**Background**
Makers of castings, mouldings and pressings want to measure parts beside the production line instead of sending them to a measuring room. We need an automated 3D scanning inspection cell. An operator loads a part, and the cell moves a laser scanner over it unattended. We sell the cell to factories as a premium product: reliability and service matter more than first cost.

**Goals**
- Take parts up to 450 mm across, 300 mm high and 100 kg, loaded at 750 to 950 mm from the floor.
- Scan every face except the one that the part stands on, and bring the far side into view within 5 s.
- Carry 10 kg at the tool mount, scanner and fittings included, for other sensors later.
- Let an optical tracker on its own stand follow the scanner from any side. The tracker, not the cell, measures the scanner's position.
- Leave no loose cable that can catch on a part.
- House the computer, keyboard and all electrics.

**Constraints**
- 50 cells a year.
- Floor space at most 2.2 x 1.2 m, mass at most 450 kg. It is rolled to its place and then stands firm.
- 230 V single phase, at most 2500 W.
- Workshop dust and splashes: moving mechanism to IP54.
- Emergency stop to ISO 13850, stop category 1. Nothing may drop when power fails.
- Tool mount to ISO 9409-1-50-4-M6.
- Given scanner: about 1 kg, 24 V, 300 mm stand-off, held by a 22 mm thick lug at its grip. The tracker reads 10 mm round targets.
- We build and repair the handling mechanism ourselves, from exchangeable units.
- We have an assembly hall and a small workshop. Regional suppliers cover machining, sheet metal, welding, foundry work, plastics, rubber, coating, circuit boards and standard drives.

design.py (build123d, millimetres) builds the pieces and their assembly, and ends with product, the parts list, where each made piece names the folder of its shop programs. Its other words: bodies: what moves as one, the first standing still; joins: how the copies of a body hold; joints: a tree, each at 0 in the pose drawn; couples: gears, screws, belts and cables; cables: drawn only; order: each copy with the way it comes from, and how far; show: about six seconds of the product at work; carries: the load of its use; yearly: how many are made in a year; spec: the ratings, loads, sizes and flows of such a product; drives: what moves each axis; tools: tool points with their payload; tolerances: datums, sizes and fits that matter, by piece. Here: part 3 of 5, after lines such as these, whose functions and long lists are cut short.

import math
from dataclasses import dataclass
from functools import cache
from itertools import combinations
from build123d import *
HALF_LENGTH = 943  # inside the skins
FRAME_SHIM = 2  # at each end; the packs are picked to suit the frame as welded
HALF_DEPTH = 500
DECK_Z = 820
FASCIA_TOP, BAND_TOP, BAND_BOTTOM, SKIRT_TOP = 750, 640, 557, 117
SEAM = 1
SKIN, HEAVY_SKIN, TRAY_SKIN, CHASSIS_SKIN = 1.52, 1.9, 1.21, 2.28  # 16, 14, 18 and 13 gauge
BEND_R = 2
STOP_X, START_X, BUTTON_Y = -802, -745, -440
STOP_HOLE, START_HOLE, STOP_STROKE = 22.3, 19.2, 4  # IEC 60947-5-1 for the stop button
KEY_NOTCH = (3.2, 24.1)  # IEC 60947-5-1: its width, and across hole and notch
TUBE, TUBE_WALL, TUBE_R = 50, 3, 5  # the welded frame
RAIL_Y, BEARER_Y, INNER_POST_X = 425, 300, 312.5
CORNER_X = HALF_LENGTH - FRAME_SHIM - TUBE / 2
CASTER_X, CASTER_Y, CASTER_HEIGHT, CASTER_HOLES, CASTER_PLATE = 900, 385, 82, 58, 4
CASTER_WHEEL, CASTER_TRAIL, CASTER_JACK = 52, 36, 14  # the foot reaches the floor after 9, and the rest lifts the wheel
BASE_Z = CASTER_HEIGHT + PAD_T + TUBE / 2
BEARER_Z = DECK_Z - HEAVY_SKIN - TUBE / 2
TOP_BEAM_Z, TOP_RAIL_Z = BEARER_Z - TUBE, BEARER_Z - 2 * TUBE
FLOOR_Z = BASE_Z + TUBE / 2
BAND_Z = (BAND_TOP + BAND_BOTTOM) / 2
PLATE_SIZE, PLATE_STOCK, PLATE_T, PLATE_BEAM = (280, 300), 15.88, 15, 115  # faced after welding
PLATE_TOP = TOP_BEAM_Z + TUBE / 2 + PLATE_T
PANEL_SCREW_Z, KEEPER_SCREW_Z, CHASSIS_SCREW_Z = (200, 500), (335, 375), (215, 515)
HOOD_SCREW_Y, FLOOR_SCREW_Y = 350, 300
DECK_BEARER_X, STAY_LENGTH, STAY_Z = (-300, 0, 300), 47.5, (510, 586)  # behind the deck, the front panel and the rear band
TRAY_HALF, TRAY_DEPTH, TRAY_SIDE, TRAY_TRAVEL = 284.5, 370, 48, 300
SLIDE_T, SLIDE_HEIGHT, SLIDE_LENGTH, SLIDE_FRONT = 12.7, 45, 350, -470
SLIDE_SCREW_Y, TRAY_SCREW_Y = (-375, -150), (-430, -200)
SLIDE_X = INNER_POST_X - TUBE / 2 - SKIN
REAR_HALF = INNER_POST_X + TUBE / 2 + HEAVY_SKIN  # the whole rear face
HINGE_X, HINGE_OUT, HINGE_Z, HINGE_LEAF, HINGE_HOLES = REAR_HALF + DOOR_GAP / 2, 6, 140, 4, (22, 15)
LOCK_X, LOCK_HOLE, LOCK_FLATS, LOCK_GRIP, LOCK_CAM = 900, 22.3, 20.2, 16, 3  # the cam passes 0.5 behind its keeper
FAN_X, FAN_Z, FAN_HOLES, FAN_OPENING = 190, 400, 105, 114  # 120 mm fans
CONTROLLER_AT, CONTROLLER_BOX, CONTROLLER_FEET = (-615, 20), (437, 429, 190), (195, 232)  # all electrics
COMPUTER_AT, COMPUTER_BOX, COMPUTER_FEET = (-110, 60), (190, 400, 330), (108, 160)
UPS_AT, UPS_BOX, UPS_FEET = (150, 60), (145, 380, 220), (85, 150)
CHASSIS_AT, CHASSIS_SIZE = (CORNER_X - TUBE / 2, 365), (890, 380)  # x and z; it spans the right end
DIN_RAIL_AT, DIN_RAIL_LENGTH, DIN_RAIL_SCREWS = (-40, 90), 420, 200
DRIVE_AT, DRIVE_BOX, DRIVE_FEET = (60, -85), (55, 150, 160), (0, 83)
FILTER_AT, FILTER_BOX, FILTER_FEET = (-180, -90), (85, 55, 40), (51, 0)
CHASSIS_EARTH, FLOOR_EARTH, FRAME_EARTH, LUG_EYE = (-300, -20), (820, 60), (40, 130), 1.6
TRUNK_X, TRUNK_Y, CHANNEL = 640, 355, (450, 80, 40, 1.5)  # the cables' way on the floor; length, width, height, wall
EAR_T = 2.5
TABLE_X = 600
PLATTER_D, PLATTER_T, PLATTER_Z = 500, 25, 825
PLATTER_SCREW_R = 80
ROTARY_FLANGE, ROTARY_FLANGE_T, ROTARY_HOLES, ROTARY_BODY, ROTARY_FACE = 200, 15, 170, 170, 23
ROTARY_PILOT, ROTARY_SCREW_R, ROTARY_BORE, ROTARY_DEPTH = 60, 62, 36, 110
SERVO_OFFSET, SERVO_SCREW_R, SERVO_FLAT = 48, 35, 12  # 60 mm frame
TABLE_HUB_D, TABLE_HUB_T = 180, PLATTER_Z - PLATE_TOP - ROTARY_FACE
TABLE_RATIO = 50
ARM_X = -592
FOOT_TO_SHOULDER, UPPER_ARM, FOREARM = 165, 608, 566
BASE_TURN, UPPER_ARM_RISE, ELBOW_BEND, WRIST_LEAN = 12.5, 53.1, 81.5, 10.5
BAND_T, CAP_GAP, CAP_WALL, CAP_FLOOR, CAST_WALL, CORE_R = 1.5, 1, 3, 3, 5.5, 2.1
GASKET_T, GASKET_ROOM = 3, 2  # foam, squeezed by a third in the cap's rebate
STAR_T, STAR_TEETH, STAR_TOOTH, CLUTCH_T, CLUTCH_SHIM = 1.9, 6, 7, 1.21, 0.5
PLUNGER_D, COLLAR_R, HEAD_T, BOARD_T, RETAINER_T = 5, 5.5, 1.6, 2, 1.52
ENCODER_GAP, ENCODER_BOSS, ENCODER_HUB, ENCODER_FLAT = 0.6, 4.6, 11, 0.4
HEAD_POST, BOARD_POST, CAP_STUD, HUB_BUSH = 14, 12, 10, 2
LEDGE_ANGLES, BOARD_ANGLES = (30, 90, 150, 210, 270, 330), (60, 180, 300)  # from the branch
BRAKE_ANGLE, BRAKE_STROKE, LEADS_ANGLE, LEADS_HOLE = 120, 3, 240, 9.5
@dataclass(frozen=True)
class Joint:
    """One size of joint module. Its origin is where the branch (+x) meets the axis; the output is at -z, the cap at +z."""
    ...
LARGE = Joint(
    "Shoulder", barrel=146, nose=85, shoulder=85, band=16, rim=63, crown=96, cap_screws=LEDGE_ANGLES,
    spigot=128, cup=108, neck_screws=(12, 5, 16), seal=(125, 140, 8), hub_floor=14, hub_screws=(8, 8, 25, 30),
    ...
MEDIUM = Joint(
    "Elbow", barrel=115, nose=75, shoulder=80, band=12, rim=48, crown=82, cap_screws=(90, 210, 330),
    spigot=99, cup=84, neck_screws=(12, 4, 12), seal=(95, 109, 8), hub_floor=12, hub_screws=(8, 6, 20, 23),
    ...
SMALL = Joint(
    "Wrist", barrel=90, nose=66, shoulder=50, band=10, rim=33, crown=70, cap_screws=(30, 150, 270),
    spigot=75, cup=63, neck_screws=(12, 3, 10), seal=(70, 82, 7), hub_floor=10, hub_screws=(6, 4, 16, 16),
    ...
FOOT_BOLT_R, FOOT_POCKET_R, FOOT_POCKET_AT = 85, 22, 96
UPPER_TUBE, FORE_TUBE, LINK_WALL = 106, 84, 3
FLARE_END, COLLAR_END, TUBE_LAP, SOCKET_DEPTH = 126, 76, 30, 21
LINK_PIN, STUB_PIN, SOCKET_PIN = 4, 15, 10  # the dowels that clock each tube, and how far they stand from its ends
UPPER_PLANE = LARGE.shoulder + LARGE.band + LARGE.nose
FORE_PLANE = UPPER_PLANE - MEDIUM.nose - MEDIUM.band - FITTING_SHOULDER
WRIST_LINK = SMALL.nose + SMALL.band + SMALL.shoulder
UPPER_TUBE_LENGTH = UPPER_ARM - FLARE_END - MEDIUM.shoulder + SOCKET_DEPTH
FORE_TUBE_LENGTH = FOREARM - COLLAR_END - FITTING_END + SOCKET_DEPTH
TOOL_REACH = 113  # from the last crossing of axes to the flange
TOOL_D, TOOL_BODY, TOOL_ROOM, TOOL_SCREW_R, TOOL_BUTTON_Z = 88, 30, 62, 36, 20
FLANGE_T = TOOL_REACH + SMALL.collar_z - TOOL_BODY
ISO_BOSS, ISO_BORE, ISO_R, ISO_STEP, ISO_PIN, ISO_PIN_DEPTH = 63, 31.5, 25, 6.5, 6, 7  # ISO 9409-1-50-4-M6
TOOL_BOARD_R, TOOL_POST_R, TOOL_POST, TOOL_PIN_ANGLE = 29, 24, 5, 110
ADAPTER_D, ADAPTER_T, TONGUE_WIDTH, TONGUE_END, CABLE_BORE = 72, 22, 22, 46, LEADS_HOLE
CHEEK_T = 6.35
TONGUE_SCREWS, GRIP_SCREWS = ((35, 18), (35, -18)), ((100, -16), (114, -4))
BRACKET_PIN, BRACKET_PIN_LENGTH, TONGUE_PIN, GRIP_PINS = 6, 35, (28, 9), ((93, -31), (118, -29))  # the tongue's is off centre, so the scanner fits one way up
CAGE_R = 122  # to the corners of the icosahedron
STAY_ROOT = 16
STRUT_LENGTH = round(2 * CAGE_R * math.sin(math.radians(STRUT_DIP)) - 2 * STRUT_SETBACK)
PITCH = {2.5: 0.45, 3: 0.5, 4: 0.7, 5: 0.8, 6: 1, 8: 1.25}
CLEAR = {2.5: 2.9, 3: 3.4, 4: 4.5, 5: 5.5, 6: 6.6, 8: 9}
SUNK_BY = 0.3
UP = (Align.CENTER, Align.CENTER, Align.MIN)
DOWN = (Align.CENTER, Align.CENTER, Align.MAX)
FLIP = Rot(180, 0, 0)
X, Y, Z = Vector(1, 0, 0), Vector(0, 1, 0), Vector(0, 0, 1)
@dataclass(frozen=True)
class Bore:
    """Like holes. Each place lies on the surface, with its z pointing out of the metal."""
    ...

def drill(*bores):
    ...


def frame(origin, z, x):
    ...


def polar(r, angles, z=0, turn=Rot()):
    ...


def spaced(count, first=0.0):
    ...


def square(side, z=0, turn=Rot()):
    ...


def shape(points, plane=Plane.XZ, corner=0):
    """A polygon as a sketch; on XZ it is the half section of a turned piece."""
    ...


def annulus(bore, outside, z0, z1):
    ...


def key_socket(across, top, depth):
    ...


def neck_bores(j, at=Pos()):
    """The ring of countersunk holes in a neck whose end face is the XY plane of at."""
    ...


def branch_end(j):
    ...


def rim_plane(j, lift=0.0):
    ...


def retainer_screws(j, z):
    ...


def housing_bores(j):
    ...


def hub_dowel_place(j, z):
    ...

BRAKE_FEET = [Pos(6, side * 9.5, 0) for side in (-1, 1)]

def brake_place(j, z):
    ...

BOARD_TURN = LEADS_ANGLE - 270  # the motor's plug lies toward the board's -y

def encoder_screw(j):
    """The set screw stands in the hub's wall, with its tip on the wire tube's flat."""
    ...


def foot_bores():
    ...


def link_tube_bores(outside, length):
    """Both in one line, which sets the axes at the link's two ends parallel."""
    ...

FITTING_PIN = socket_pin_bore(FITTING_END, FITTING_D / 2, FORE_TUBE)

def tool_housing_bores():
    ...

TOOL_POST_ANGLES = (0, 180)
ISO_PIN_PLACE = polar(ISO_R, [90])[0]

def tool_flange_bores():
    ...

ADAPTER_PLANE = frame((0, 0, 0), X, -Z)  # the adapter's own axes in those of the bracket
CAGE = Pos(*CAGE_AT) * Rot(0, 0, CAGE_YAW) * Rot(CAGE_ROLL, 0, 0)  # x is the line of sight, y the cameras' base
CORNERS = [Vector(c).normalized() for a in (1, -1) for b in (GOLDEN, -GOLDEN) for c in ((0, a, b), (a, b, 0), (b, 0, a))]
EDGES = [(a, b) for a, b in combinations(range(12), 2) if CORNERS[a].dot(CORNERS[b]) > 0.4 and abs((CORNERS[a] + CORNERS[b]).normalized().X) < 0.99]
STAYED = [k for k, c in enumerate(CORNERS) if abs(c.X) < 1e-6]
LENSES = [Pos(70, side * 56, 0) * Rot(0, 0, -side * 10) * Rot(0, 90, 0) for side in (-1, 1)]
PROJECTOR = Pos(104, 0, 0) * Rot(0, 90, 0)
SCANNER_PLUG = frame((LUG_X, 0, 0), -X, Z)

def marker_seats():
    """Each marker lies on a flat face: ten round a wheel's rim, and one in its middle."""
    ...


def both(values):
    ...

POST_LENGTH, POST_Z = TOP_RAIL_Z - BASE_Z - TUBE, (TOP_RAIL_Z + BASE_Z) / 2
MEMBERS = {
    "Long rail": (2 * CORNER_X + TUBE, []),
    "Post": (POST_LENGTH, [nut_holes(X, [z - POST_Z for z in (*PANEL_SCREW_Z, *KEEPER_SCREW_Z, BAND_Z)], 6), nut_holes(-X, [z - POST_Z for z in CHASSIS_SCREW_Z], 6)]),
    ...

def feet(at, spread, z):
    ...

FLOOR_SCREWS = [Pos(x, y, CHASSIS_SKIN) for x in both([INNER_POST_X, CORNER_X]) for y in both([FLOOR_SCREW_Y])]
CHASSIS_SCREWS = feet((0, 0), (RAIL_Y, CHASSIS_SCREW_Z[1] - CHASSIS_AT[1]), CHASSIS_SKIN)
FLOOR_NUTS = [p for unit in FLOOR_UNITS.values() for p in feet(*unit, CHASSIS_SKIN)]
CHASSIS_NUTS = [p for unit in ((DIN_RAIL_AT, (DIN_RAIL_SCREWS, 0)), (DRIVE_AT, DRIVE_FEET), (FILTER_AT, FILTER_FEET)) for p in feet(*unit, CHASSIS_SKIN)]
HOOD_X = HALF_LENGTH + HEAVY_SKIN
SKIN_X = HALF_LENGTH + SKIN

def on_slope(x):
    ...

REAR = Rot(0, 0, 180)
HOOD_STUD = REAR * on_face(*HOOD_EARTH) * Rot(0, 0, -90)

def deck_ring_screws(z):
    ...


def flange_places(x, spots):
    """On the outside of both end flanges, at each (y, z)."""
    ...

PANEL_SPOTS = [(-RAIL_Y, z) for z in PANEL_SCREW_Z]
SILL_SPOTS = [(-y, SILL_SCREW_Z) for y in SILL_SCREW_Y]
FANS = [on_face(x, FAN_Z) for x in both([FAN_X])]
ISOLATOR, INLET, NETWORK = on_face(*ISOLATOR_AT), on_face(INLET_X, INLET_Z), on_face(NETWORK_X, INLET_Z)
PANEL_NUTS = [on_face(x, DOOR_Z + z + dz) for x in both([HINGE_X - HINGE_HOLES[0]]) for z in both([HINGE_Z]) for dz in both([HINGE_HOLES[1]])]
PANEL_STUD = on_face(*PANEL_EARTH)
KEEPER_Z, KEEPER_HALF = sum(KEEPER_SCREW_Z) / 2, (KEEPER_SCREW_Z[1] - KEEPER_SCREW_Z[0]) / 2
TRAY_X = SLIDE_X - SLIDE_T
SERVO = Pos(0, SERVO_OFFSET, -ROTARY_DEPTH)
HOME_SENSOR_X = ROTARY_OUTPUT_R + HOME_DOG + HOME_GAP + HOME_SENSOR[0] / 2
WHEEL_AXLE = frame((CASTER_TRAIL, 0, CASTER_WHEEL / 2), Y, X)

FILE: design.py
@cache
def make_caster_body():
    """A levelling caster's fork: a barrel round the foot's screw, with a window for the thumb wheel, and two cheeks."""
    top = CASTER_HEIGHT - CASTER_PLATE - 6
    with BuildPart() as body:
        revolve(shape([(0, top), (0, 12), (33, 12, 4), (36, top, 2)]), Axis.Z)
        extrude(shape([(5, top), (5, 20), (CASTER_TRAIL - 2, 9), (CASTER_TRAIL + 14, 16), (CASTER_TRAIL + 12, 34), (33, top)], Plane.XZ, 6), 19, both=True)
        with Locations(WHEEL_AXLE):
            Cylinder(CASTER_WHEEL / 2 + 1.5, 27, mode=Mode.SUBTRACT)
            Cylinder(4, 39)
        with Locations((-8, 0, 40)):
            Cylinder(19, 19, align=UP, mode=Mode.SUBTRACT)
            Box(36, 80, 19, align=UP, mode=Mode.SUBTRACT)
            Cylinder(6, 19, align=UP)
        drill(Bore([Pos(-12, 0, 12) * FLIP], 12.1, 25))
    return body.part


@cache
def make_caster_wheel():
    with BuildPart() as wheel:
        revolve(shape([(4.05, -12.5), (CASTER_WHEEL / 2, -12.5, 2.5), (CASTER_WHEEL / 2, 12.5, 2.5), (4.05, 12.5)]), Axis.Z)
    return wheel.part


@cache
def make_thumb_wheel():
    with BuildPart() as wheel:
        with BuildSketch(Plane.XY.offset(42)):
            with Locations((-8, 0)):
                Circle(17.5)
                with PolarLocations(18.5, 12):
                    Circle(2.2, mode=Mode.SUBTRACT)
                Circle(6, mode=Mode.SUBTRACT)
        extrude(amount=15)
    return wheel.part


@cache
def make_caster_foot():
    with BuildPart() as pad:
        with Locations((-12, 0, 12)):
            Cylinder(18, 3, align=DOWN)
            Cylinder(6, 24, align=UP)
    return pad.part


def slide_rail(x0, x1, half, lip):
    return shape([(x0, -half), (x0, half), (x1, half), (x1, half - lip), (x0 + math.copysign(lip, x1 - x0), half - lip),
                  (x0 + math.copysign(lip, x1 - x0), lip - half), (x1, lip - half), (x1, -half)], Plane.XZ.offset(-SLIDE_FRONT))


@cache
def make_slide_outer():
    with BuildPart() as rail:
        extrude(slide_rail(0, -10, SLIDE_HEIGHT / 2, 1.5), SLIDE_LENGTH, dir=Y)
        drill(Bore([frame((0, y, 0), X, Z) for y in SLIDE_SCREW_Y], CLEAR[5], 1.5))
    return rail.part


def slide_bores():
    return Bore([frame((-SLIDE_T, y, 0), -X, Z) for y in TRAY_SCREW_Y], 4, 3, tap=True)


@cache
def make_slide_inner():
    with BuildPart() as rail:
        extrude(slide_rail(-SLIDE_T, -1.55, SLIDE_HEIGHT / 2 - 1.55, 3), SLIDE_LENGTH, dir=Y)
        drill(slide_bores(), Bore([frame((-SLIDE_T, y, 0), -X, Z) for y in SLIDE_SCREW_Y], 12, 3))
    return rail.part


def hinge_leaf(side, knuckles):
    """A leaf on the face z = -HINGE_OUT, with its knuckles (middle, length) on the y axis."""
    with BuildPart() as leaf:
        with Locations((side * 18.2, 0, -HINGE_OUT)):
            Box(24, 50, HINGE_LEAF, align=UP)
        for y, length in knuckles:
            with Locations((0, y, 0)):
                Cylinder(5.5, length, rotation=(90, 0, 0))
            with Locations((side * 4.5, y, 1 - HINGE_OUT)):
                Box(5, length, HINGE_LEAF - 1, align=UP)
        Cylinder(2.5 + 0.03 * (side > 0), 50, rotation=(90, 0, 0), mode=Mode.SUBTRACT if side > 0 else Mode.ADD)
        drill(Bore([Pos(side * HINGE_HOLES[0], y, HINGE_LEAF - HINGE_OUT) for y in both([HINGE_HOLES[1]])], CLEAR[4], HINGE_LEAF))
    return leaf.part


@cache
def make_fixed_leaf():
    return hinge_leaf(-1, ((-18.5, 13), (18.5, 13)))


@cache
def make_door_leaf():
    return hinge_leaf(1, ((0, 23.8),))


def panel_key():
    """Adds the lug that lies in the panel's notch."""
    Box(KEY_NOTCH[0] - 0.2, KEY_NOTCH[1] - STOP_HOLE / 2 - 0.2, HEAVY_SKIN - 0.2, align=(Align.CENTER, Align.MIN, Align.MAX))


def panel_unit(profile, keyed=False):
    """A round unit that goes through a panel at z = 0."""
    with BuildPart() as unit:
        revolve(shape(profile), Axis.Z)
        if keyed:
            panel_key()
    return unit.part


@cache
def make_panel_nut(d):
    with BuildPart() as nut:
        extrude(key_socket(d + 4, 0, 0), -4)
        Cylinder(d / 2, 4, align=DOWN, mode=Mode.SUBTRACT)
    return nut.part


@cache
def make_lock_body():
    """Two flats keep it from turning in the door."""
    with BuildPart() as body:
        revolve(shape([(6.05, -14), (11, -14, 0.5), (11, 0), (14, 0), (14, 3, 1.5), (6.05, 3)]), Axis.Z)
        with Locations(*[(0, y, 0) for y in both([LOCK_FLATS / 2 + 0.9])]):
            Box(LOCK_HOLE, 2, 14, align=DOWN, mode=Mode.SUBTRACT)
    return body.part


def lock_spindle_bore():
    return Bore([Pos(0, 0, 0.2 - LOCK_GRIP - LOCK_CAM) * FLIP], 4, 10, tap=True)


@cache
def make_lock_spindle():
    with BuildPart() as spindle:
        revolve(shape([(0, -LOCK_GRIP), (6, -LOCK_GRIP), (6, 3.05), (9, 3.05), (9, 6), (0, 6)]), Axis.Z)
        with Locations((0, 0, 6)):
            Box(6, 34, 12, align=UP)
        with Locations((0, 0, 0.2 - LOCK_GRIP - LOCK_CAM)):
            Box(6, 6, 3, align=UP)
        drill(lock_spindle_bore())
    return spindle.part


@cache
def make_lock_cam():
    with BuildPart() as cam:
        with BuildSketch(Plane.XY.offset(-LOCK_GRIP - LOCK_CAM)):
            with Locations((0, 13)):
                SlotOverall(44, 18, rotation=90)
            Rectangle(6.05, 6.05, mode=Mode.SUBTRACT)
        extrude(amount=LOCK_CAM)
        chamfer(cam.faces().sort_by(Axis.Z)[-1].outer_wire().edges(), 1.2)
    return cam.part


def make_stop_body():
    return panel_unit([(0, -14), (11, -14, 0.5), (11, 0), (14.5, 0), (14.5, 6, 2), (11, 6), (11, 13), (0, 13)], keyed=True)


def make_stop_mushroom():
    with BuildPart() as mushroom:
        revolve(shape([(0, 13 + STOP_STROKE), (11.05, 13 + STOP_STROKE), (11.05, 10.5), (12.5, 10.5), (13.5, 21), (19, 23), (19, 31), (0, 33)]), Axis.Z)
        fillet(mushroom.edges().filter_by(GeomType.CIRCLE).sort_by(Axis.Z)[-1], 3)
    return mushroom.part


@cache
def make_contact_block():
    """Two contacts on a ring nut."""
    with BuildPart() as block:
        Cylinder(14.5, 14, align=DOWN)
        with Locations((0, 0, -14)):
            Box(22, 30, 28, align=DOWN)
        Cylinder(11, 13, align=DOWN, mode=Mode.SUBTRACT)
    return block.part


def make_start_button():
    """Its stroke is not drawn."""
    return panel_unit([(0, -30), (8, -30), (8, -18), (9.5, -18, 0.5), (9.5, 0), (11.5, 0), (11.5, 0.6), (9.5, 2), (7.5, 2), (7.5, 1), (7, 1), (7, 1.8), (0, 1.8)])


def make_isolator():
    """The knob turns a quarter; it is one with its plate here."""
    with BuildPart() as knob:
        revolve(shape([(0, -14), (11, -14, 0.5), (11, 0), (24, 0), (24, 8, 2), (0, 8)]), Axis.Z)
        with Locations((0, 0, 8)):
            Box(12, 44, 16, align=UP)
        panel_key()
    return knob.part


@cache
def make_panel_socket():
    return panel_unit([(0, -28), (11, -28, 0.5), (11, 0), (15, 0), (15, 3), (11, 3), (11, 14, 0.5), (8.5, 14), (8.5, 2), (0, 2)], keyed=True)


def fan_bores():
    return Bore(square(FAN_HOLES), 4, 12, tap=True)


@cache
def make_fan():
    """It blows inward, and the air leaves by the doors' slots. Its wheel is one with its frame here."""
    with BuildPart() as fan:
        with BuildSketch():
            RectangleRounded(120, 120, 6)
            Circle(57, mode=Mode.SUBTRACT)
            Circle(22)
        extrude(amount=-38)
        with Locations((0, 0, -36.5)):
            Box(116, 5, 3)
            Box(5, 116, 3)
        with Locations(*polar(37, spaced(7), -17, Rot(55, 0, 0))):
            Box(34, 28, 1.5)
        drill(fan_bores())
    return fan.part


@cache
def make_fan_filter():
    with BuildPart() as grille:
        with BuildSketch():
            RectangleRounded(124, 124, 6)
            with GridLocations(0, 12, 1, 8):
                Rectangle(92, 7, mode=Mode.SUBTRACT)
        extrude(amount=6)
        drill(Bore(square(FAN_HOLES, 6), CLEAR[4], 6))
    return grille.part


def cased_unit(box, spread, lift=0.0, sockets=(), vents=0):
    """A unit in a case, on ears or stands, with sockets on its +x side (y, z, diameter) and vent slots on its +y side."""
    width, depth, height = box
    with BuildPart() as unit:
        with BuildSketch(Plane.XY.offset(lift)):
            RectangleRounded(width, depth, 3)
        extrude(amount=height)
        with Locations(*feet((0, 0), (spread[0], 0) if lift else (0, spread[1]), 0)):
            if lift:
                Box(30, 2 * spread[1] + 24, EAR_T, align=UP)
                Box(4, depth, lift, align=UP)
            else:
                Box(2 * spread[0] + 18, 16, EAR_T, align=UP)
        for y, z, d in sockets:
            with Locations(frame((width / 2, y, lift + z), X, Z)):
                Cylinder(d / 2, 22, align=UP)
        if vents:
            with Locations(*[(0, depth / 2, lift + height * (0.2 + 0.5 * k / vents)) for k in range(vents)]):
                Box(0.6 * width, 3, 4, mode=Mode.SUBTRACT)
        drill(Bore(feet((0, 0), spread, EAR_T), CLEAR[5], EAR_T))
    return unit.part


CONTROLLER_LIFT = 55
CONTROLLER_SOCKETS = ((-23, 140, 26), (-63, 140, 14), (110, 70, 22), (60, 70, 14), (20, 70, 14))  # arm, scanner data, mains, network, safety


def make_controller():
    return cased_unit(CONTROLLER_BOX, CONTROLLER_FEET, CONTROLLER_LIFT, CONTROLLER_SOCKETS, 8)


def make_computer():
    return cased_unit(COMPUTER_BOX, COMPUTER_FEET, vents=8)


def make_ups():
    return cased_unit(UPS_BOX, UPS_FEET, vents=5)


def make_servo_drive():
    return cased_unit(DRIVE_BOX, DRIVE_FEET)


def make_mains_filter():
    return cased_unit(FILTER_BOX, FILTER_FEET)


@cache
def make_earth_lug():
    with BuildPart() as lug:
        revolve(annulus(5.3, 10, 0, LUG_EYE), Axis.Z)
        with Locations((4, 0, 0)):
            Box(5, 5, LUG_EYE, align=(Align.MIN, Align.CENTER, Align.MIN))
        with Locations((8, 0, 0)):
            Box(9, 5.5, 5, align=(Align.MIN, Align.CENTER, Align.MIN))
    return lug.part


@cache
def make_cable_channel():
    length, width, height, wall = CHANNEL
    half = [(width / 2, 0), (width / 2, height), (width / 2 - wall, height), (width / 2 - wall, wall)]
    with BuildPart() as channel:
        extrude(shape(half + [(-y, z) for y, z in half[::-1]], Plane.YZ), length / 2, both=True)
    return channel.part


def make_din_rail():
    """Top-hat rail EN 60715, 35 x 7.5."""
    half = [(13.5, 0), (13.5, 6.5), (17.5, 6.5), (17.5, 7.5), (12.5, 7.5), (12.5, 1)]
    with BuildPart() as rail:
        extrude(shape(half + [(-y, z) for y, z in half[::-1]], Plane.YZ), DIN_RAIL_LENGTH / 2, both=True)
        drill(Bore(feet((0, 0), (DIN_RAIL_SCREWS, 0), 1), CLEAR[5], 1))
    return rail.part


RAIL_UNITS = {  # place on the rail, width, height, depth
    "Terminal block": (-170, 70, 50, 42), "Breaker": (-112, 36, 85, 72), "Power supply": (-55, 40, 125, 113),
    "Safety relay": (10, 22.5, 100, 110), "Contactor": (60, 45, 78, 86), "Network switch": (140, 30, 110, 80),
}


def make_rail_unit(name):
    _, width, height, depth = RAIL_UNITS[name]
    half = [(17.5, 7.5), (17.5, 6.5), (15.5, 6.5), (15.5, 4), (height / 2, 4), (height / 2, 0.7 * depth), (0.3 * height, 0.7 * depth), (0.3 * height, depth)]
    with BuildPart() as unit:
        extrude(shape(half + [(-y, z) for y, z in half[::-1]], Plane.YZ), width / 2, both=True)
    return unit.part


# ---------------------------------------------------------------- where each copy goes, what joins it, and in which order

places, bodies, joins, joints, couples, drives, fasteners = {}, {"frame": []}, [], [], [], [], {}


def put(name, body, *spots):
    """Places copies of a piece on a body, and gives their names."""
    number = len(places.setdefault(name, [])) + 1
    places[name] += spots
    names = [f"{name}-{number + k}" for k in range(len(spots))]
    bodies.setdefault(body, []).extend(names)
    return names


def join(kind, ones, others):
    joins.extend([a, b, kind] for a in ones for b in others)


def way(place, direction=Z):
    return (place * Pos(direction)).position - place.position


def xyz(vector):
    return [round(v, 5) for v in vector]


def step(names, direction, travel=250):
    return [{"put": names, "from": xyz(direction), "travel": travel}]


def group(name, steps, direction, travel=250):
    return [{"group": name, "steps": steps}, *step([f"@{name}"], direction, travel)]


def thread(male, d, pitch, z0, z1):
    return {"male": male, "d": d, "pitch": pitch, "from": [0, 0, z0], "to": [0, 0, z1]}


# Every screw of the arm, the scanner and the turntable goes in with thread locker, and every spigot's collar with face sealant.
SCREWS = {"Cap": "ISO4762 {}", "Button": "ISO7380 {}", "Sunk": "ISO10642 {}", "Set": "ISO4026 {}",
          "Seal": "socket cap screw {} with a sealing ring under its head", "Serrated": "button head screw {} with a serrated head, which locks and earths"}


def screw(kind, d, length, body, spots, singly=False, travel=0):
    """Puts screws, each along the z of its place; those that point the same way go in one step, unless they are put singly."""
    name = f"{kind} screw M{d:g}x{length}"
    fasteners[name] = {"bought": SCREWS[kind].format(f"M{d:g}x{length}")}
    if not SCREWS[kind].startswith("ISO"):
        fasteners[name] |= {"material": "steel", "finish": "zinc steel", "grams": round(0.006 * d * d * (length + d), 1), "threads": [thread(True, d, PITCH[d], 0, -length)]}
    return inserted(put(name, body, *spots), spots, travel or length + 12, singly)


def inserted(copies, spots, travel, singly=False):
    ways = {}
    for copy, spot in zip(copies, spots):
        ways.setdefault(tuple(round(v, 4) + 0.0 for v in way(spot)), []).append(copy)
    return [s for direction, names in ways.items() for some in ([[n] for n in names] if singly else [names]) for s in step(some, direction, travel)]


def within(place, spots):
    return [place * spot for spot in spots]


def first(names):
    return [{"put": names}]


rivet_nuts, shims = [], []

def on_frame(d, spots, grip, singly=False, length=12, shim=0, travel=0):
    """Screws that clamp so much sheet to the frame; each gets its rivet nut in the tube behind it."""
    for seat in (spot * Pos(0, 0, -grip - shim) for spot in spots):
        tubes = ((f"{name}-{k}", (place.inverse() * seat).position, span) for name, (span, _) in MEMBERS.items() for k, place in enumerate(places[name], 1))
        host = next(name for name, p, span in tubes if max(abs(p.X), abs(p.Y)) < TUBE / 2 + 0.01 and abs(p.Z) < span / 2)
        nut = put(f"Rivet nut M{d}", "frame", seat)
        join("crimp", nut, [host])
        rivet_nuts.append((nut[0], seat))
        if shim:
            pack = put("Frame shim", "frame", seat)
            join("glue", pack, [host])
            shims.append((pack[0], seat))
    return screw("Serrated", d, length, "frame", spots, singly, travel)


def on_ends(spots, grip, length=16, travel=0):
    """The same at the frame's two ends, where a shim pack takes up what the welding has left."""
    return on_frame(6, spots, grip, length=length, shim=FRAME_SHIM, travel=travel)


def clinched(d, sheet, body, spots, thickness):
    """Nuts that are pressed in behind a sheet; the spots lie on its front."""
    seats = [spot * Pos(0, 0, -thickness) * FLIP for spot in spots]
    nuts = put(f"Clinch nut M{d}", body, *seats)
    join("press", nuts, sheet)
    return inserted(nuts, seats, 10)


earths = {}


def earthed(name, sheet, body, spot, thickness):
    """A stud that is pressed in flush at the spot, with its lug and nut on the sheet's other side."""
    head = spot * FLIP
    stud, earths[name] = put("Earth stud", body, head), head * Pos(0, 0, thickness)
    join("press", stud, sheet)
    return step(stud, way(spot), 15) + step(put("Earth lug", body, earths[name]), way(head), 15) + step(put("Earth nut", body, earths[name] * Pos(0, 0, LUG_EYE)), way(head), 15)


# The frame, welded in a jig and coated.

ALONG = frame((0, 0, 0), X, Y)


def across(x, z):
    """A member that lies across the cabinet, with its +x wall outward and its +y wall up."""
    return frame((x, 0, z), Y * math.copysign(1, -x), X * math.copysign(1, x))


base_rails = put("Long rail", "frame", *[Pos(0, y, BASE_Z) * ALONG for y in both([RAIL_Y])])
top_rails = put("Long rail", "frame", *[Pos(0, y, TOP_RAIL_Z) * ALONG for y in both([RAIL_Y])])
bearers = put("Long rail", "frame", *[Pos(0, y, BEARER_Z) * ALONG for y in both([BEARER_Y])])
POST_XS = (-CORNER_X, -INNER_POST_X, INNER_POST_X, CORNER_X)
floor_beams = put("Floor beam", "frame", *[across(x, BASE_Z) for x in POST_XS])
posts = [put("Post", "frame", *[Pos(x, y, POST_Z) * Rot(0, 0, 180 * (x < 0)) for x in POST_XS]) for y in both([RAIL_Y])]
runners = put("Tray runner", "frame", *[frame((x, 0, BAND_Z), Y, X * math.copysign(1, -x)) for x in both([INNER_POST_X])])
end_beams = put("End beam", "frame", *[across(x, TOP_BEAM_Z) for x in both([CORNER_X])])
plate_beams = put("Plate beam", "frame", *[across(x + dx, TOP_BEAM_Z) for x in (ARM_X, TABLE_X) for dx in both([PLATE_BEAM])])
deck_bearers = put("Deck bearer", "frame", *[frame((x, 0, BEARER_Z), Y, X) for x in DECK_BEARER_X])
stays = []
for row, side, high in zip(posts, (-1, 1), STAY_Z):
    for post, x in zip(row[1:3], POST_XS[1:3]):
        pair = put("Panel stay", "frame", *[frame((x - math.copysign(BEND_R, x), side * (RAIL_Y + (TUBE + STAY_LENGTH) / 2), z), Y, X) for z in (FLOOR_Z + TUBE / 2 + 2, high)])
        join("weld", [post], pair)
        stays += step(pair, Y * side, 20)
arm_plate = put("Arm plate", "frame", Pos(ARM_X, 0, PLATE_TOP - PLATE_T))
table_plate = put("Table plate", "frame", Pos(TABLE_X, 0, PLATE_TOP - PLATE_T))
CASTERS = [(x, y) for x in both([CASTER_X]) for y in both([CASTER_Y])]
pads = put("Caster pad", "frame", *[Pos(x, y, CASTER_HEIGHT) for x, y in CASTERS])
join("weld", base_rails, floor_beams)
join("weld", top_rails + bearers, end_beams + plate_beams)
join("weld", bearers, deck_bearers)
join("weld", arm_plate, plate_beams[:2])
join("weld", table_plate, plate_beams[2:])
for k in range(2):
    join("weld", [base_rails[k], top_rails[k]], posts[k])
    join("weld", [runners[k]], [row[k + 1] for row in posts])
for pad, (x, y) in zip(pads, CASTERS):
    join("weld", [pad], [base_rails[y > 0], floor_beams[-(x > 0)]])
order = group("frame", first(base_rails[:1]) + step(floor_beams, Y, 60) + step(base_rails[1:], Y, 60) + step(pads, -Z, 30) + step(posts[0] + posts[1], Z, 60) + step(runners, Z, 100)
              + step(top_rails, Z, 60) + step(end_beams + plate_beams, Z, 60) + step(arm_plate + table_plate, Z, 60) + step(bearers, Z, 60) + step(deck_bearers, Z, 60) + stays, Z)

# The cell is rolled to its place and jacked up on the casters' feet
caster_joints = []
for k, ((x, y), swivel) in enumerate(zip(CASTERS, (-5, 4, 4, -5)), 1):
    at, fork, wheel, jack = Pos(x, y, 0) * Rot(0, 0, swivel), f"caster {k}", f"caster wheel {k}", f"caster foot {k}"
    pair = put("Caster body", fork, at) + put("Caster foot", jack, at)
    order += step(put("Caster plate", "frame", Pos(x, y, 0)) + pair + put("Caster wheel", wheel, at * WHEEL_AXLE) + put("Thumb wheel", fork, at), -Z, 40)
    caster_joints += [{"name": fork, "type": "hinge", "on": "frame", "moves": fork, "at": [x, y, CASTER_HEIGHT], "axis": [0, 0, 1]},
                      {"name": wheel, "type": "hinge", "on": fork, "moves": wheel, "at": xyz((at * WHEEL_AXLE).position), "axis": xyz(way(at * WHEEL_AXLE))},
                      {"name": jack, "type": "slide", "on": fork, "moves": jack, "at": xyz(at.position), "axis": [0, 0, -1], "range": [0, CASTER_JACK], "holds_by": pair}]
order += screw("Serrated", 6, 12, "frame", [Pos(x, y, 0) * p for x, y in CASTERS for p in square(CASTER_HOLES, CASTER_HEIGHT - CASTER_PLATE, FLIP)], travel=110)

# Floor and electrics.

FLOOR, FLOOR_TOP = Pos(0, 0, FLOOR_Z), Pos(0, 0, FLOOR_Z + CHASSIS_SKIN)
floor = put("Floor", "frame", FLOOR)
steps = first(floor) + clinched(5, floor, "frame", within(FLOOR, FLOOR_NUTS), CHASSIS_SKIN) + earthed("floor", floor, "frame", FLOOR * Pos(*FLOOR_EARTH, 0) * Rot(0, 180, 0), CHASSIS_SKIN)
order += [{"group": "floor", "steps": steps}, {"put": ["@floor"], "path": [[0, 0, 5], [1950, 0, 0]]}] + on_frame(6, within(FLOOR, FLOOR_SCREWS), CHASSIS_SKIN)

CHASSIS = frame((CHASSIS_AT[0], 0, CHASSIS_AT[1]), -X, -Y)
CHASSIS_TOP = CHASSIS * Pos(0, 0, CHASSIS_SKIN)
DIN_RAIL = CHASSIS_TOP * Pos(*DIN_RAIL_AT, 0)
chassis, din_rail = put("Chassis", "frame", CHASSIS), put("DIN rail", "frame", DIN_RAIL)
steps = first(chassis) + clinched(5, chassis, "frame", within(CHASSIS, CHASSIS_NUTS), CHASSIS_SKIN) + earthed("chassis", chassis, "frame", CHASSIS * Pos(*CHASSIS_EARTH, 0) * FLIP, CHASSIS_SKIN)
steps += step(din_rail, -X, 30) + screw("Button", 5, 6, "frame", within(DIN_RAIL, feet((0, 0), (DIN_RAIL_SCREWS, 0), 1)))
for name, (x, *_) in RAIL_UNITS.items():
    unit = put(name, "frame", DIN_RAIL * Pos(x, 0, 0))
    join("clamp", unit, din_rail)
    steps += step(unit, -Y, 450)
for name, at, spread in (("Servo drive", DRIVE_AT, DRIVE_FEET), ("Mains filter", FILTER_AT, FILTER_FEET)):
    steps += step(put(name, "frame", CHASSIS_TOP * Pos(*at, 0)), -X, 200) + screw("Button", 5, 8, "frame", within(CHASSIS_TOP, feet(at, spread, EAR_T)))
order += [{"group": "electrical plate", "steps": steps}, {"put": ["@electrical plate"], "path": [[-20, 0, 0], [0, 1000, 0]]}] + on_frame(6, within(CHASSIS, CHASSIS_SCREWS), CHASSIS_SKIN, True)

runs = [Pos(TRUNK_X - 0.75 * CHANNEL[1] - (k + 0.5) * (CHANNEL[0] + 1), TRUNK_Y, 0) for k in range(3)] + [Pos(TRUNK_X, TRUNK_Y - 0.75 * CHANNEL[1] - CHANNEL[0] / 2, 0) * Rot(0, 0, 90)]
channels = put("Cable channel", "frame", *within(FLOOR_TOP, runs))
join("glue", channels, floor)
order += [{"put": [channel], "path": [[0, 0, 50], [shift, 0, 0], [0, 700, 0]]} for channel, shift in zip(channels, (260, 100, -70, 0))]
earths["frame"] = Pos(TABLE_X + FRAME_EARTH[0], FRAME_EARTH[1], PLATE_TOP - PLATE_T) * Rot(0, 0, 90) * FLIP
order += step(put("Earth lug", "frame", earths["frame"]), -Z, 20) + screw("Serrated", 5, 12, "frame", [earths["frame"] * Pos(0, 0, LUG_EYE)])

# Turntable drive.

TABLE = Pos(TABLE_X, 0, PLATE_TOP)
rotary_input, rotary_output = put("Rotary table input", "table rotor", TABLE * SERVO), put("Rotary table output", "turntable", TABLE)
servo = put("Servo case", "frame", TABLE * SERVO) + put("Servo shaft", "table rotor", TABLE * SERVO)
order += step(put("Rotary table case", "frame", TABLE) + rotary_input + rotary_output + put("Home sensor", "frame", TABLE * Pos(HOME_SENSOR_X, 0, ROTARY_FLANGE_T)), Z, 200)
order += screw("Cap", 8, 30, "frame", within(TABLE, square(ROTARY_HOLES, ROTARY_FLANGE_T)))
order += step(servo, -Z, 60) + screw("Cap", 5, 16, "frame", within(TABLE * SERVO, polar(SERVO_SCREW_R, spaced(4, 0.5), -7, FLIP)), True)
table_joints = [{"name": "turntable", "type": "hinge", "on": "frame", "moves": "turntable", "at": xyz(TABLE.position), "axis": [0, 0, 1]},
                {"name": "table rotor", "type": "hinge", "on": "frame", "moves": "table rotor", "at": xyz((TABLE * SERVO).position), "axis": [0, 0, 1]}]
couples.append({"follows": "table rotor", "drive": "turntable", "ratio": -TABLE_RATIO, "between": rotary_input + rotary_output, "unit": True})
table_drive = {"joint": "turntable", "by": servo, "rated": 54, "peak": 160, "speed": 60}  # 1.27 and 3.8 N m x ratio x 0.85

# Black band, tray and hood.

SIDES = [Rot(0, 180, 0), Rot()]  # left and right of what is symmetric about its own middle height
BAND = Pos(0, 0, BAND_Z)
order += step(put("Front band", "frame", *[BAND * side for side in SIDES]), -Y, 450) + on_ends(flange_places(SKIN_X, [(-RAIL_Y, BAND_Z)]), SKIN)
for side in SIDES:
    at = BAND * side * Pos(SLIDE_X, 0, 0)
    order += step(put("Slide outer", "frame", at) + put("Slide inner", "tray", at), -Y, 400)
    order += on_frame(5, [at * frame((-1.5, y, 0), -X, Z) for y in SLIDE_SCREW_Y], 1.5 + SKIN, True)
tray, tray_front = put("Tray", "tray", BAND), put("Tray front", "tray", BAND)
join("weld", tray, tray_front)
order += group("tray", first(tray) + step(tray_front, -Y, 60), -Y, 420)
order += screw("Button", 4, 5, "tray", [p * FLIP for p in flange_places(TRAY_X - TRAY_SKIN, [(y, BAND_Z) for y in TRAY_SCREW_Y])])
joints.append({"name": "tray", "type": "slide", "on": "frame", "moves": "tray", "at": [0, SLIDE_FRONT, BAND_Z], "axis": [0, -1, 0], "range": [0, TRAY_TRAVEL]})


def stiffener(side, skin, z, up):
    """An angle with one leg on the inside of a skin in the front (or rear) face, and its corner at height z."""
    return put("Stiffener", "frame", side * (frame((0, skin - HALF_DEPTH, z), X, Y) if up else frame((0, skin - HALF_DEPTH, z), -X, Y)))


def panel_mounted(name, nut, at, thickness, body="frame", more=()):
    unit = put(name, body, at) + list(more)
    return step(unit, way(at), 50) + step(put(nut, body, at * Pos(0, 0, -thickness)), -way(at), 32)


hood = put("Hood", "frame", Pos())
hood_ends = put("Hood end", "frame", *[frame((x, 0, 0), X, Y) for x in (-HOOD_X, HALF_LENGTH)])
hood_angles = stiffener(Rot(), HEAVY_SKIN, BAND_TOP, True) + stiffener(REAR, HEAVY_SKIN, BAND_TOP, True)
join("weld", hood, hood_ends + hood_angles)
steps = first(hood) + step(hood_angles, -Z, 40) + step(hood_ends, -Z, 200) + step(put("Deck ring", "frame", Pos(TABLE_X, 0, DECK_Z)), Z, 20)
steps += earthed("hood", hood, "frame", HOOD_STUD, HEAVY_SKIN) + screw("Button", 3, 5, "frame", [Pos(TABLE_X, 0, 0) * p * FLIP for p in deck_ring_screws(DECK_Z - HEAVY_SKIN)])
steps += panel_mounted("Stop button", "Stop contacts", on_slope(STOP_X), HEAVY_SKIN, more=put("Stop mushroom", "stop", on_slope(STOP_X)))
joints.append({"name": "stop", "type": "slide", "on": "frame", "moves": "stop", "at": xyz(on_slope(STOP_X).position), "axis": xyz(-way(on_slope(STOP_X))),
               "range": [0, STOP_STROKE], "holds_by": ["Stop button-1", "Stop mushroom-1"]})
steps += panel_mounted("Start button", "Panel nut M19", on_slope(START_X), HEAVY_SKIN)

# The arm. Each module has two frames: its housing's, and its output's.

SHOULDER_Z = PLATE_TOP + FOOT_TO_SHOULDER
BASE = Pos(ARM_X, 0, SHOULDER_Z)
TURRET = BASE * Rot(0, 0, BASE_TURN)
UPPER = TURRET * Rot(0, -UPPER_ARM_RISE, 0)
FORE = UPPER * Pos(UPPER_ARM, 0, 0) * Rot(0, ELBOW_BEND, 0)
WRIST = FORE * Pos(FOREARM, -FORE_PLANE - WRIST_LINK, 0) * Rot(0, WRIST_LEAN + UPPER_ARM_RISE - ELBOW_BEND, 0)
HAND = WRIST * Pos(0, 0, WRIST_LINK)
TOOL = HAND * Pos(TOOL_REACH, 0, 0)
FOOT = BASE * Pos(0, 0, LARGE.collar_z)


@dataclass(frozen=True)
class Axle:
    name: str
    size: Joint
    case: Location
    case_body: str
    output: Location
    output_body: str
    pose: float  # from the joint's zero, about the module's z
    limit: float
    speed: float
    clock: float = 0  # of the hub, so that its odd screw meets the neck's

    hub = property(lambda axle: axle.output * Rot(0, 0, axle.clock))


# The limits are the modules' own. The controller's workspace keeps the arm and the cage off the cabinet, the platter and each other.
AXLES = [
    Axle("base", LARGE, TURRET * frame((0, 0, 0), Z, -Y), "turret", BASE, "frame", BASE_TURN, 360, 150),
    Axle("shoulder", LARGE, UPPER * frame((0, -UPPER_PLANE, 0), -Y, X), "upper arm", TURRET * frame((0, -UPPER_PLANE, 0), -Y, X), "turret", UPPER_ARM_RISE - 90, 360, 150, 90),
    Axle("elbow", MEDIUM, UPPER * frame((UPPER_ARM, -UPPER_PLANE, 0), -Y, -X), "upper arm", FORE * frame((0, -UPPER_PLANE, 0), -Y, X), "forearm", -ELBOW_BEND, 165, 210),
    Axle("wrist 1", SMALL, FORE * frame((FOREARM, -FORE_PLANE, 0), Y, -X), "forearm", WRIST * frame((0, WRIST_LINK, 0), Y, X), "wrist link 1", WRIST_LEAN + UPPER_ARM_RISE - ELBOW_BEND - 90, 360, 240, 90),
    Axle("wrist 2", SMALL, WRIST * frame((0, 0, 0), -Z, Y), "wrist link 1", HAND * frame((0, 0, -WRIST_LINK), -Z, X), "wrist link 2", 0, 360, 240, 180),
    Axle("wrist 3", SMALL, HAND * frame((0, 0, 0), -X, -Z), "wrist link 2", HAND * frame((0, 0, 0), -X, -Z), "tool", 0, 360, 240),
]
# Rated: 3.0, 1.75 and 0.5 N m at the motor x ratio x 0.8 (0.7 in the wrist), and no more than the reducer's mean torque of 280 and 140 N m.
# The motors give 0.135, 0.115 and 0.10 N m/A: 22, 15 and 5 A rated, 32, 22 and 8 A at the peak. At the joint's top speed they turn
# 3000, 3500 and 4000 rpm against 42 V, which leaves 6 V of the 48. The reducers take 459, 204 and 70 N m again and again.
TORQUES = {LARGE: (280, 410), MEDIUM: (140, 200), SMALL: (35, 55)}


def board_name(j):
    return "Wrist drive board" if j is SMALL else "Arm drive board"


def module(axle):
    """Places one joint module, and gives the steps that build it on the bench, and its housing."""
    j, case, output, fixed, turning, rotor_body = axle.size, axle.case, axle.hub, axle.case_body, axle.output_body, f"{axle.name} rotor"
    up = way(case)

    def part(name, body, at, z=0.0):
        return put(f"{j.name} {name}", body, at * Pos(0, 0, z))

    def bearing(z):
        return part("bearing outer ring", fixed, case, z), part("bearing inner ring", rotor_body, case, z)

    def post_ring(length, r, angles, z, stud=5):
        return step(put(f"Post M3x{length:g}", fixed, *within(case, polar(r, angles, z))), up, stud + 4)

    housing, stator = part("housing", fixed, case), part("stator", fixed, case, j.stack_z)
    shaft, rotor = part("rotor shaft", rotor_body, case), part("rotor", rotor_body, case, j.stack_z)
    front, rear = bearing(j.web_z - j.bearing[3]), bearing(j.rear_bearing_z)
    end_plate, motor_ring = part("end plate", fixed, case, j.ledge_z), part("motor encoder", rotor_body, case, j.encoder_z)
    steps = first(housing) + step(front[0] + front[1], up, 110) + step(part("retainer", fixed, case, j.web_z), up, 110)
    steps += screw("Button", 3, 8, fixed, within(case, retainer_screws(j, j.web_z + RETAINER_T)), travel=110) + step(stator, up, 110)
    steps += group(f"{axle.name} rotor", first(shaft) + step(rotor, up, 60) + step(rear[0] + rear[1], up, 30), up, 130)
    steps += step(part("wave washer", fixed, case, j.rear_bearing_z + j.bearing[3]), up, 70) + step(end_plate, up, 80) + screw("Cap", 3, 10, fixed, within(case, polar(j.post_r, [a for a in LEDGE_ANGLES if a not in j.cap_screws], j.plate_z)))
    under, star, over = part("clutch washer", rotor_body, case, j.clutch_z), part("star wheel", f"{axle.name} star", case, j.star_z), part("clutch washer", rotor_body, case, j.star_z + STAR_T)
    disc, shim, circlip = part("disc spring", rotor_body, case, j.spring_z), part("clutch shim", rotor_body, case, j.shim_z), part("circlip", rotor_body, case, j.circlip_z)
    steps += [s for copy in (under, star, over, disc, shim, circlip, motor_ring) for s in step(copy, up, 70)]
    brake = case * brake_place(j, j.plate_z)
    solenoid, bushing = put("Solenoid", fixed, brake) + put("Plunger", f"{axle.name} brake", brake), put("Lead bush", fixed, *within(case, polar(j.leads_r, [LEADS_ANGLE], j.plate_z)))
    steps += step(bushing, up, 70) + step(solenoid, up, 70) + screw("Cap", 2.5, 6, fixed, [brake * foot * Pos(0, 0, 2) for foot in BRAKE_FEET])
    steps += post_ring(HEAD_POST, j.board_post_r, BOARD_ANGLES, j.plate_z)

    wave, flexspline = part("wave generator", rotor_body, case), part("flexspline", turning, output)
    steps += step(part("circular spline", fixed, case) + part("bearing ring", fixed, case) + part("output ring", turning, output) + flexspline + wave, -up, 100)
    count, d, length, r = j.gear_screws
    seal, hub, wire_tube = part("lip seal", fixed, case, 2 - j.nose), part("hub", turning, output, j.collar_z), part("wire tube", turning, output, j.tube_z)
    dowel = put("Dowel 4x10", turning, output * hub_dowel_place(j, j.output_z - 5)[0])
    steps += screw("Cap", d, length, fixed, within(case, polar(r, spaced(count), j.flange_z, FLIP))) + step(seal, -up, 30) + step(dowel, -up, 30)
    mouth, v_ring = part("hub bush", turning, output, j.collar_z + 1.5), part("V-ring", turning, output, j.flange_z)
    steps += group(f"{axle.name} hub", first(hub) + step(wire_tube, up, 20) + step(v_ring, up, j.tube_length) + step(mouth, -up, 25), -up, j.tube_length + 30)
    count, d, length, r = j.hub_screws
    steps += screw("Cap", d, length, turning, within(output, polar(r, spaced(count), j.collar_z + 1.5, FLIP)))

    encoder = part("read head", fixed, case, j.head_z) + part("output encoder", turning, output, j.head_z)
    on_the_flat = output * Pos(0, 0, j.head_z) * encoder_screw(j).places[0] * Pos(0, 0, -ENCODER_FLAT)
    steps += group(f"{axle.name} encoder", first(encoder) + screw("Set", 3, 3, turning, [on_the_flat]), up, 60) + post_ring(BOARD_POST, j.board_post_r, BOARD_ANGLES, j.head_z + HEAD_T)
    board, bush = put(board_name(j), fixed, case * Pos(0, 0, j.board_z) * Rot(0, 0, BOARD_TURN)), put("Wire bush", fixed, case * Pos(0, 0, j.board_z))
    steps += group(f"{axle.name} board", first(board) + step(bush, up, 10), up, 50)
    steps += screw("Button", 3, 6, fixed, within(case, polar(j.board_post_r, BOARD_ANGLES, j.board_z + BOARD_T)))
    steps += step(put(f"{j.name} cap post", fixed, *within(case, polar(j.post_r, j.cap_screws, j.plate_z))), up, 16)
    cap, gasket = part("cap", fixed, case), put(f"{j.name} gasket", fixed, case * rim_plane(j, GASKET_ROOM - GASKET_T).location)
    steps += group(f"{axle.name} cap", first(cap) + step(gasket, -way(case * rim_plane(j).location), 20), up, 70)
    steps += screw("Seal", 3, 8, fixed, within(case, polar(j.post_r, j.cap_screws, j.boss_z + CAP_FLOOR)))

    for kind, a, b in (("glue", stator, housing), ("glue", rotor, shaft), ("press", front[1] + rear[1], shaft), ("glue", wave + motor_ring, shaft), ("press", seal + front[0], housing),
                       ("press", bushing, end_plate), ("snap", circlip, shaft), ("press", v_ring, wire_tube),
                       ("glue", mouth, hub), ("press", wire_tube, hub), ("snap", bush, board), ("glue", gasket, cap)):
        join(kind, a, b)
    carried = list(bodies).index(fixed) < list(bodies).index(turning)
    at, axis = xyz((case * Pos(0, 0, j.output_z)).position), xyz(up)
    on, moves = (fixed, turning) if carried else (turning, fixed)
    joints.append({"name": axle.name, "type": "hinge", "on": on, "moves": moves, "at": at, "axis": axis, "range": [round(side * axle.limit - axle.pose, 1) for side in (-1, 1)]})
    joints.append({"name": rotor_body, "type": "hinge", "on": fixed, "moves": rotor_body, "at": xyz(case.position), "axis": axis})
    joints.append({"name": f"{axle.name} star", "type": "hinge", "on": rotor_body, "moves": f"{axle.name} star", "at": xyz(case.position), "axis": axis, "holds_by": star + over})
    joints.append({"name": f"{axle.name} brake", "type": "slide", "on": fixed, "moves": f"{axle.name} brake", "at": xyz(brake.position), "axis": axis, "range": [0, BRAKE_STROKE], "holds_by": solenoid})
    couples.append({"follows": rotor_body, "drive": axle.name, "ratio": -j.ratio if carried else j.ratio, "between": wave + flexspline, "unit": True})
    drives.append({"joint": axle.name, "by": stator + rotor, "rated": TORQUES[j][0], "peak": TORQUES[j][1], "speed": axle.speed, "brake": True})
    return steps, housing


def coupling(j, at, body, neck, band="band"):
    """The ring of screws that fixes a spigot in the neck whose end face is at, and the band that hides them."""
    _, d, length = j.neck_screws
    steps = screw("Sunk", d, length, body, [p * Pos(0, 0, -SUNK_BY) for p in neck_bores(j, at).places])
    strip = put(f"{j.name} {band}", body, at * Pos(0, 0, -j.neck))
    join("press", strip, neck)
    return steps + [{"put": strip, "in_place": "opened"}]


def collar_of(axle):
    return axle.hub * Pos(0, 0, axle.size.collar_z)


def pinned(body, host, place, length):
    """The dowel that clocks a bonded tube, driven in just under flush."""
    pin = put(f"Dowel {LINK_PIN}x{length}", body, place * Pos(0, 0, -length - 0.2))
    join("press", pin, host)
    return step(pin, way(place), length + 10)


for body in ("turret", "upper arm", "forearm", "wrist link 1", "wrist link 2", "tool"):
    bodies[body] = []
built = [module(axle) for axle in AXLES]
J1, J2, J3, J4, J5, J6 = AXLES
modules, housings = [b[0] for b in built], [b[1] for b in built]

foot, dowels = put("Foot", "frame", FOOT), put("Dowel 8x20", "frame", *within(Pos(ARM_X, 0, PLATE_TOP - 10), polar(FOOT_BOLT_R, (0, 180))))
join("press", dowels, arm_plate)
order += step(dowels, Z, 30) + step(foot, Z, 100) + screw("Cap", 8, 25, "frame", within(FOOT, foot_bores()["bolts"].places))
order += group("hood", steps, Z, 300) + on_ends(flange_places(HOOD_X, [(y, TOP_BEAM_Z) for y in both([HOOD_SCREW_Y])]), HEAVY_SKIN)
HUB, PLATTER = TABLE * Pos(0, 0, ROTARY_FACE), Pos(TABLE_X, 0, PLATTER_Z)
order += step(put("Table hub", "turntable", HUB), Z, 40) + screw("Cap", 6, 20, "turntable", within(HUB, polar(ROTARY_SCREW_R, spaced(6, 0.5), TABLE_HUB_T - 6.5)))
order += step(put("Platter", "turntable", PLATTER), Z, 40) + screw("Cap", 6, 30, "turntable", within(PLATTER, polar(PLATTER_SCREW_R, spaced(6), PLATTER_T - 6.5)))

order += group("base joint", modules[0], Z, 60) + coupling(LARGE, collar_of(J1), "frame", foot)
order += group("shoulder joint", modules[1], way(J2.case), 60) + coupling(LARGE, collar_of(J2), "turret", housings[0])

LINK = UPPER * frame((0, -UPPER_PLANE, 0), X, Y)
FLARE, UPPER_TUBE_AT = J2.case * branch_end(LARGE), LINK * Pos(0, 0, FLARE_END)
flare, upper_tube = put("Upper arm flare", "upper arm", FLARE), put("Upper arm tube", "upper arm", UPPER_TUBE_AT)
join("glue", upper_tube, flare + housings[2])
pins = pinned("upper arm", housings[2], J3.case * housing_bores(MEDIUM)["pin"].places[0], 8) + pinned("upper arm", flare, UPPER_TUBE_AT * link_tube_bores(UPPER_TUBE, UPPER_TUBE_LENGTH).places[0], 6)
order += group("upper arm", [{"group": "elbow joint", "steps": modules[2]}] + first(["@elbow joint"]) + step(upper_tube, -way(LINK), 60) + step(flare, -way(LINK), 60) + pins, way(LINK), 60)
order += coupling(LARGE, FLARE, "upper arm", housings[1], "grey band")

FORE_LINK = FORE * frame((0, -FORE_PLANE, 0), X, Y)
FITTING, COLLAR = FORE * frame((0, -FORE_PLANE, 0), -Y, X), J4.case * branch_end(SMALL)
FORE_TUBE_AT = COLLAR * Pos(0, 0, COLLAR_END - SMALL.port)
fitting, fore_tube, collar = put("Elbow fitting", "forearm", FITTING), put("Forearm tube", "forearm", FORE_TUBE_AT), put("Forearm collar", "forearm", COLLAR)
join("glue", fore_tube, fitting + collar)
pins = pinned("forearm", fitting, FITTING * FITTING_PIN.places[0], 18) + pinned("forearm", collar, FORE_TUBE_AT * link_tube_bores(FORE_TUBE, FORE_TUBE_LENGTH).places[0], 10)
order += group("forearm", first(fitting) + step(fore_tube, way(FORE_LINK), 60) + step(collar, way(FORE_LINK), 60) + pins, -way(J3.case), 60) + coupling(MEDIUM, collar_of(J3), "forearm", fitting)
order += group("wrist 1 joint", modules[3], way(FORE_LINK), 60) + coupling(SMALL, COLLAR, "forearm", housings[3], "grey band")
order += group("wrist 2 joint", modules[4], -way(J4.case), 60) + coupling(SMALL, collar_of(J4), "wrist link 1", housings[4])
order += group("wrist 3 joint", modules[5], -way(J5.case), 60) + coupling(SMALL, collar_of(J5), "wrist link 2", housings[5])

FORWARD, TOOL_NECK, FLANGE_FACE = way(TOOL, X), collar_of(J6), TOOL * ADAPTER_PLANE
TOOL_BOARD = FLANGE_FACE * Pos(0, 0, -FLANGE_T - 2 - TOOL_POST) * FLIP
tool_housing, tool_flange = put("Tool housing", "tool", TOOL_NECK), put("Tool flange", "tool", FLANGE_FACE)
light_ring = put("Light ring", "tool", FLANGE_FACE * Pos(0, 0, -FLANGE_T))
join("glue", light_ring, tool_flange)
steps = first(tool_flange) + step(light_ring, -FORWARD, 30) + step(put("Post M3x5", "tool", *within(FLANGE_FACE, tool_flange_bores()["posts"].places)), -FORWARD, 10)
steps += step(put("Tool board", "tool", TOOL_BOARD), -FORWARD, 30) + screw("Button", 3, 5, "tool", within(TOOL_BOARD, polar(TOOL_POST_R, TOOL_POST_ANGLES, BOARD_T)))
pin = put("Dowel 3x8", "tool", TOOL_NECK * tool_housing_bores()["dowel"].places[0] * Pos(0, 0, -4))
join("press", pin, tool_housing)
steps += group("tool housing", first(tool_housing) + step(pin, FORWARD, 15), -FORWARD, 40) + screw("Cap", 4, 12, "tool", within(FLANGE_FACE, polar(TOOL_SCREW_R, spaced(4, 0.5), -ISO_STEP - 4.5)))
TOOL_FITTINGS = within(TOOL_NECK, tool_housing_bores()["fittings"].places)
for name, at in zip(("Tool button", "Tool button", "Tool socket"), TOOL_FITTINGS):
    steps += step(put(name, "tool", at), way(at), 20)
order += group("tool end", steps, FORWARD, 60) + coupling(SMALL, TOOL_NECK, "tool", tool_housing)

# The scanner in its cage, bonded in a jig, and its bracket.

CHEEKS = [TOOL * frame((0, y, 0), -Y, X) for y in (-TONGUE_WIDTH / 2, TONGUE_WIDTH / 2 + CHEEK_T)]


def cheek_screws(spots):
    return screw("Button", 5, 16, "tool", [TOOL * frame((x, side * (TONGUE_WIDTH / 2 + CHEEK_T), z), Y * side, X) for side in (-1, 1) for x, z in spots])


def cheek_pins(spots, host):
    """They go through both cheeks, and carry the scanner's weight and moment in shear."""
    pins = put(f"Dowel {BRACKET_PIN}x{BRACKET_PIN_LENGTH}", "tool", *[TOOL * frame((x, -BRACKET_PIN_LENGTH / 2, z), Y, X) for x, z in spots])
    join("press", pins, host)
    return step(pins, way(TOOL, -Y), BRACKET_PIN_LENGTH + 2)


SIGHT = TOOL * CAGE
scanner = put("Scanner", "tool", TOOL)
steps = first(scanner + put("Scanner lens", "tool", *within(SIGHT, LENSES)) + put("Projector window", "tool", SIGHT * PROJECTOR))
NODES = [SIGHT * frame(c * CAGE_R, c, (n := next(o for o in CORNERS if 0.4 < o.dot(c) < 0.5)) - c * n.dot(c)) for c in CORNERS]
knots, standing, open_edges = put("Cage knot", "tool", *NODES), list(STAYED), list(EDGES)
for k in STAYED:
    stay = put("Cage stay", "tool", NODES[k] * Pos(0, 0, STAY_ROOT - CAGE_R))
    join("glue", stay, scanner + [knots[k]])
    steps += step(stay, way(NODES[k]), 40) + step([knots[k]], way(NODES[k]), 30)
while open_edges:
    edge = max(open_edges, key=lambda e: sum(k in standing for k in e))
    open_edges.remove(edge)
    a, b = sorted(edge, key=lambda k: (k not in standing, CORNERS[k].X))
    run = (NODES[b].position - NODES[a].position).normalized()
    strut = put("Cage strut", "tool", frame((NODES[a].position + NODES[b].position - run * STRUT_LENGTH) / 2, run, run.cross(way(NODES[a]))))
    join("glue", strut, [knots[a], knots[b]])
    steps += step(strut, run, STRUT_LENGTH + 40) + (step([knots[b]], run, 30) if b not in standing else [])
    standing.append(b)
steps += step(put("Bracket cheek", "tool", *CHEEKS), -FORWARD, 80) + cheek_pins(GRIP_PINS, scanner) + cheek_screws(GRIP_SCREWS)
for k, node in enumerate(NODES):
    wheel, seats = put("Marker wheel", "tool", node), within(node, marker_seats())
    markers = put("Marker", "tool", *seats)
    join("glue", wheel, [knots[k]] + markers)
    steps += group(f"marker wheel {k + 1}", first(wheel) + [s for marker, seat in zip(markers, seats) for s in step([marker], way(seat), 6)], way(node), 30)
adapter, pin = put("Scanner adapter", "tool", FLANGE_FACE), put("Dowel 6x12", "tool", FLANGE_FACE * ISO_PIN_PLACE * Pos(0, 0, -ISO_PIN_DEPTH))
outlet = put("Cable seal", "tool", FLANGE_FACE * Pos(0, 0, TONGUE_END))
join("press", outlet, adapter)
order += step(pin, FORWARD, 20) + group("adapter", first(adapter) + cheek_pins([TONGUE_PIN], adapter) + step(outlet, FORWARD, 20), FORWARD, 40) + screw("Cap", 6, 20, "tool", within(FLANGE_FACE, polar(ISO_R, spaced(4, 0.5), ADAPTER_T - 10)))
order += group("scanner", steps, FORWARD, 60) + cheek_screws(TONGUE_SCREWS)
order += [{"put": put("Scanner plug", "tool", TOOL * SCANNER_PLUG), "path": [xyz(-FORWARD * 10), xyz(way(TOOL) * 60)]}]

# Panels, doors and end caps.

for name, at, side, z, spots in (("Front panel", Pos(), Rot(), BAND_BOTTOM, PANEL_SPOTS), ("Rear band", REAR * BAND, REAR, BAND_TOP - SEAM, [(-RAIL_Y, BAND_Z)])):
    skin, angle = put(name, "frame", at), stiffener(side, SKIN, z, False)
    join("weld", skin, angle)
    order += group(name.lower(), first(skin) + step(angle, Z, 40), way(side, -Y), 150) + on_ends(within(side, flange_places(SKIN_X, spots)), SKIN)

order += step(put("Rear sill", "frame", REAR), Y, 220) + on_ends(within(REAR, flange_places(SKIN_X, SILL_SPOTS)), SKIN)

panel = put("Rear panel", "frame", REAR)
steps = first(panel) + clinched(4, panel, "frame", within(REAR, PANEL_NUTS), HEAVY_SKIN) + earthed("rear panel", panel, "frame", REAR * PANEL_STUD, HEAVY_SKIN)
steps += step(put("Fan", "frame", *[REAR * fan * Pos(0, 0, -HEAVY_SKIN) for fan in FANS]), -Y, 100) + step(put("Fan filter", "frame", *within(REAR, FANS)), Y, 20)
steps += screw("Button", 4, 16, "frame", [REAR * fan * p for fan in FANS for p in square(FAN_HOLES, 6)])
for name, nut, at in (("Isolator", "Isolator contacts", ISOLATOR), ("Mains inlet", "Panel nut M22", INLET), ("Network socket", "Panel nut M22", NETWORK)):
    steps += panel_mounted(name, nut, REAR * at, HEAVY_SKIN)
order += group("rear panel", steps, Y, 150) + on_frame(6, within(REAR, flange_places(REAR_HALF, PANEL_SPOTS)), HEAVY_SKIN)

order += step(put("Keeper", "frame", *[Pos(0, 0, KEEPER_Z) * side for side in SIDES]), Y, 100) + on_ends(flange_places(SKIN_X, [(RAIL_Y, z) for z in KEEPER_SCREW_Z]), SKIN)

# The controller goes in and out by the left door, the computer and its supply by the right one.

CONTROLLER = FLOOR_TOP * Pos(*CONTROLLER_AT, 0) * Rot(0, 0, 90)
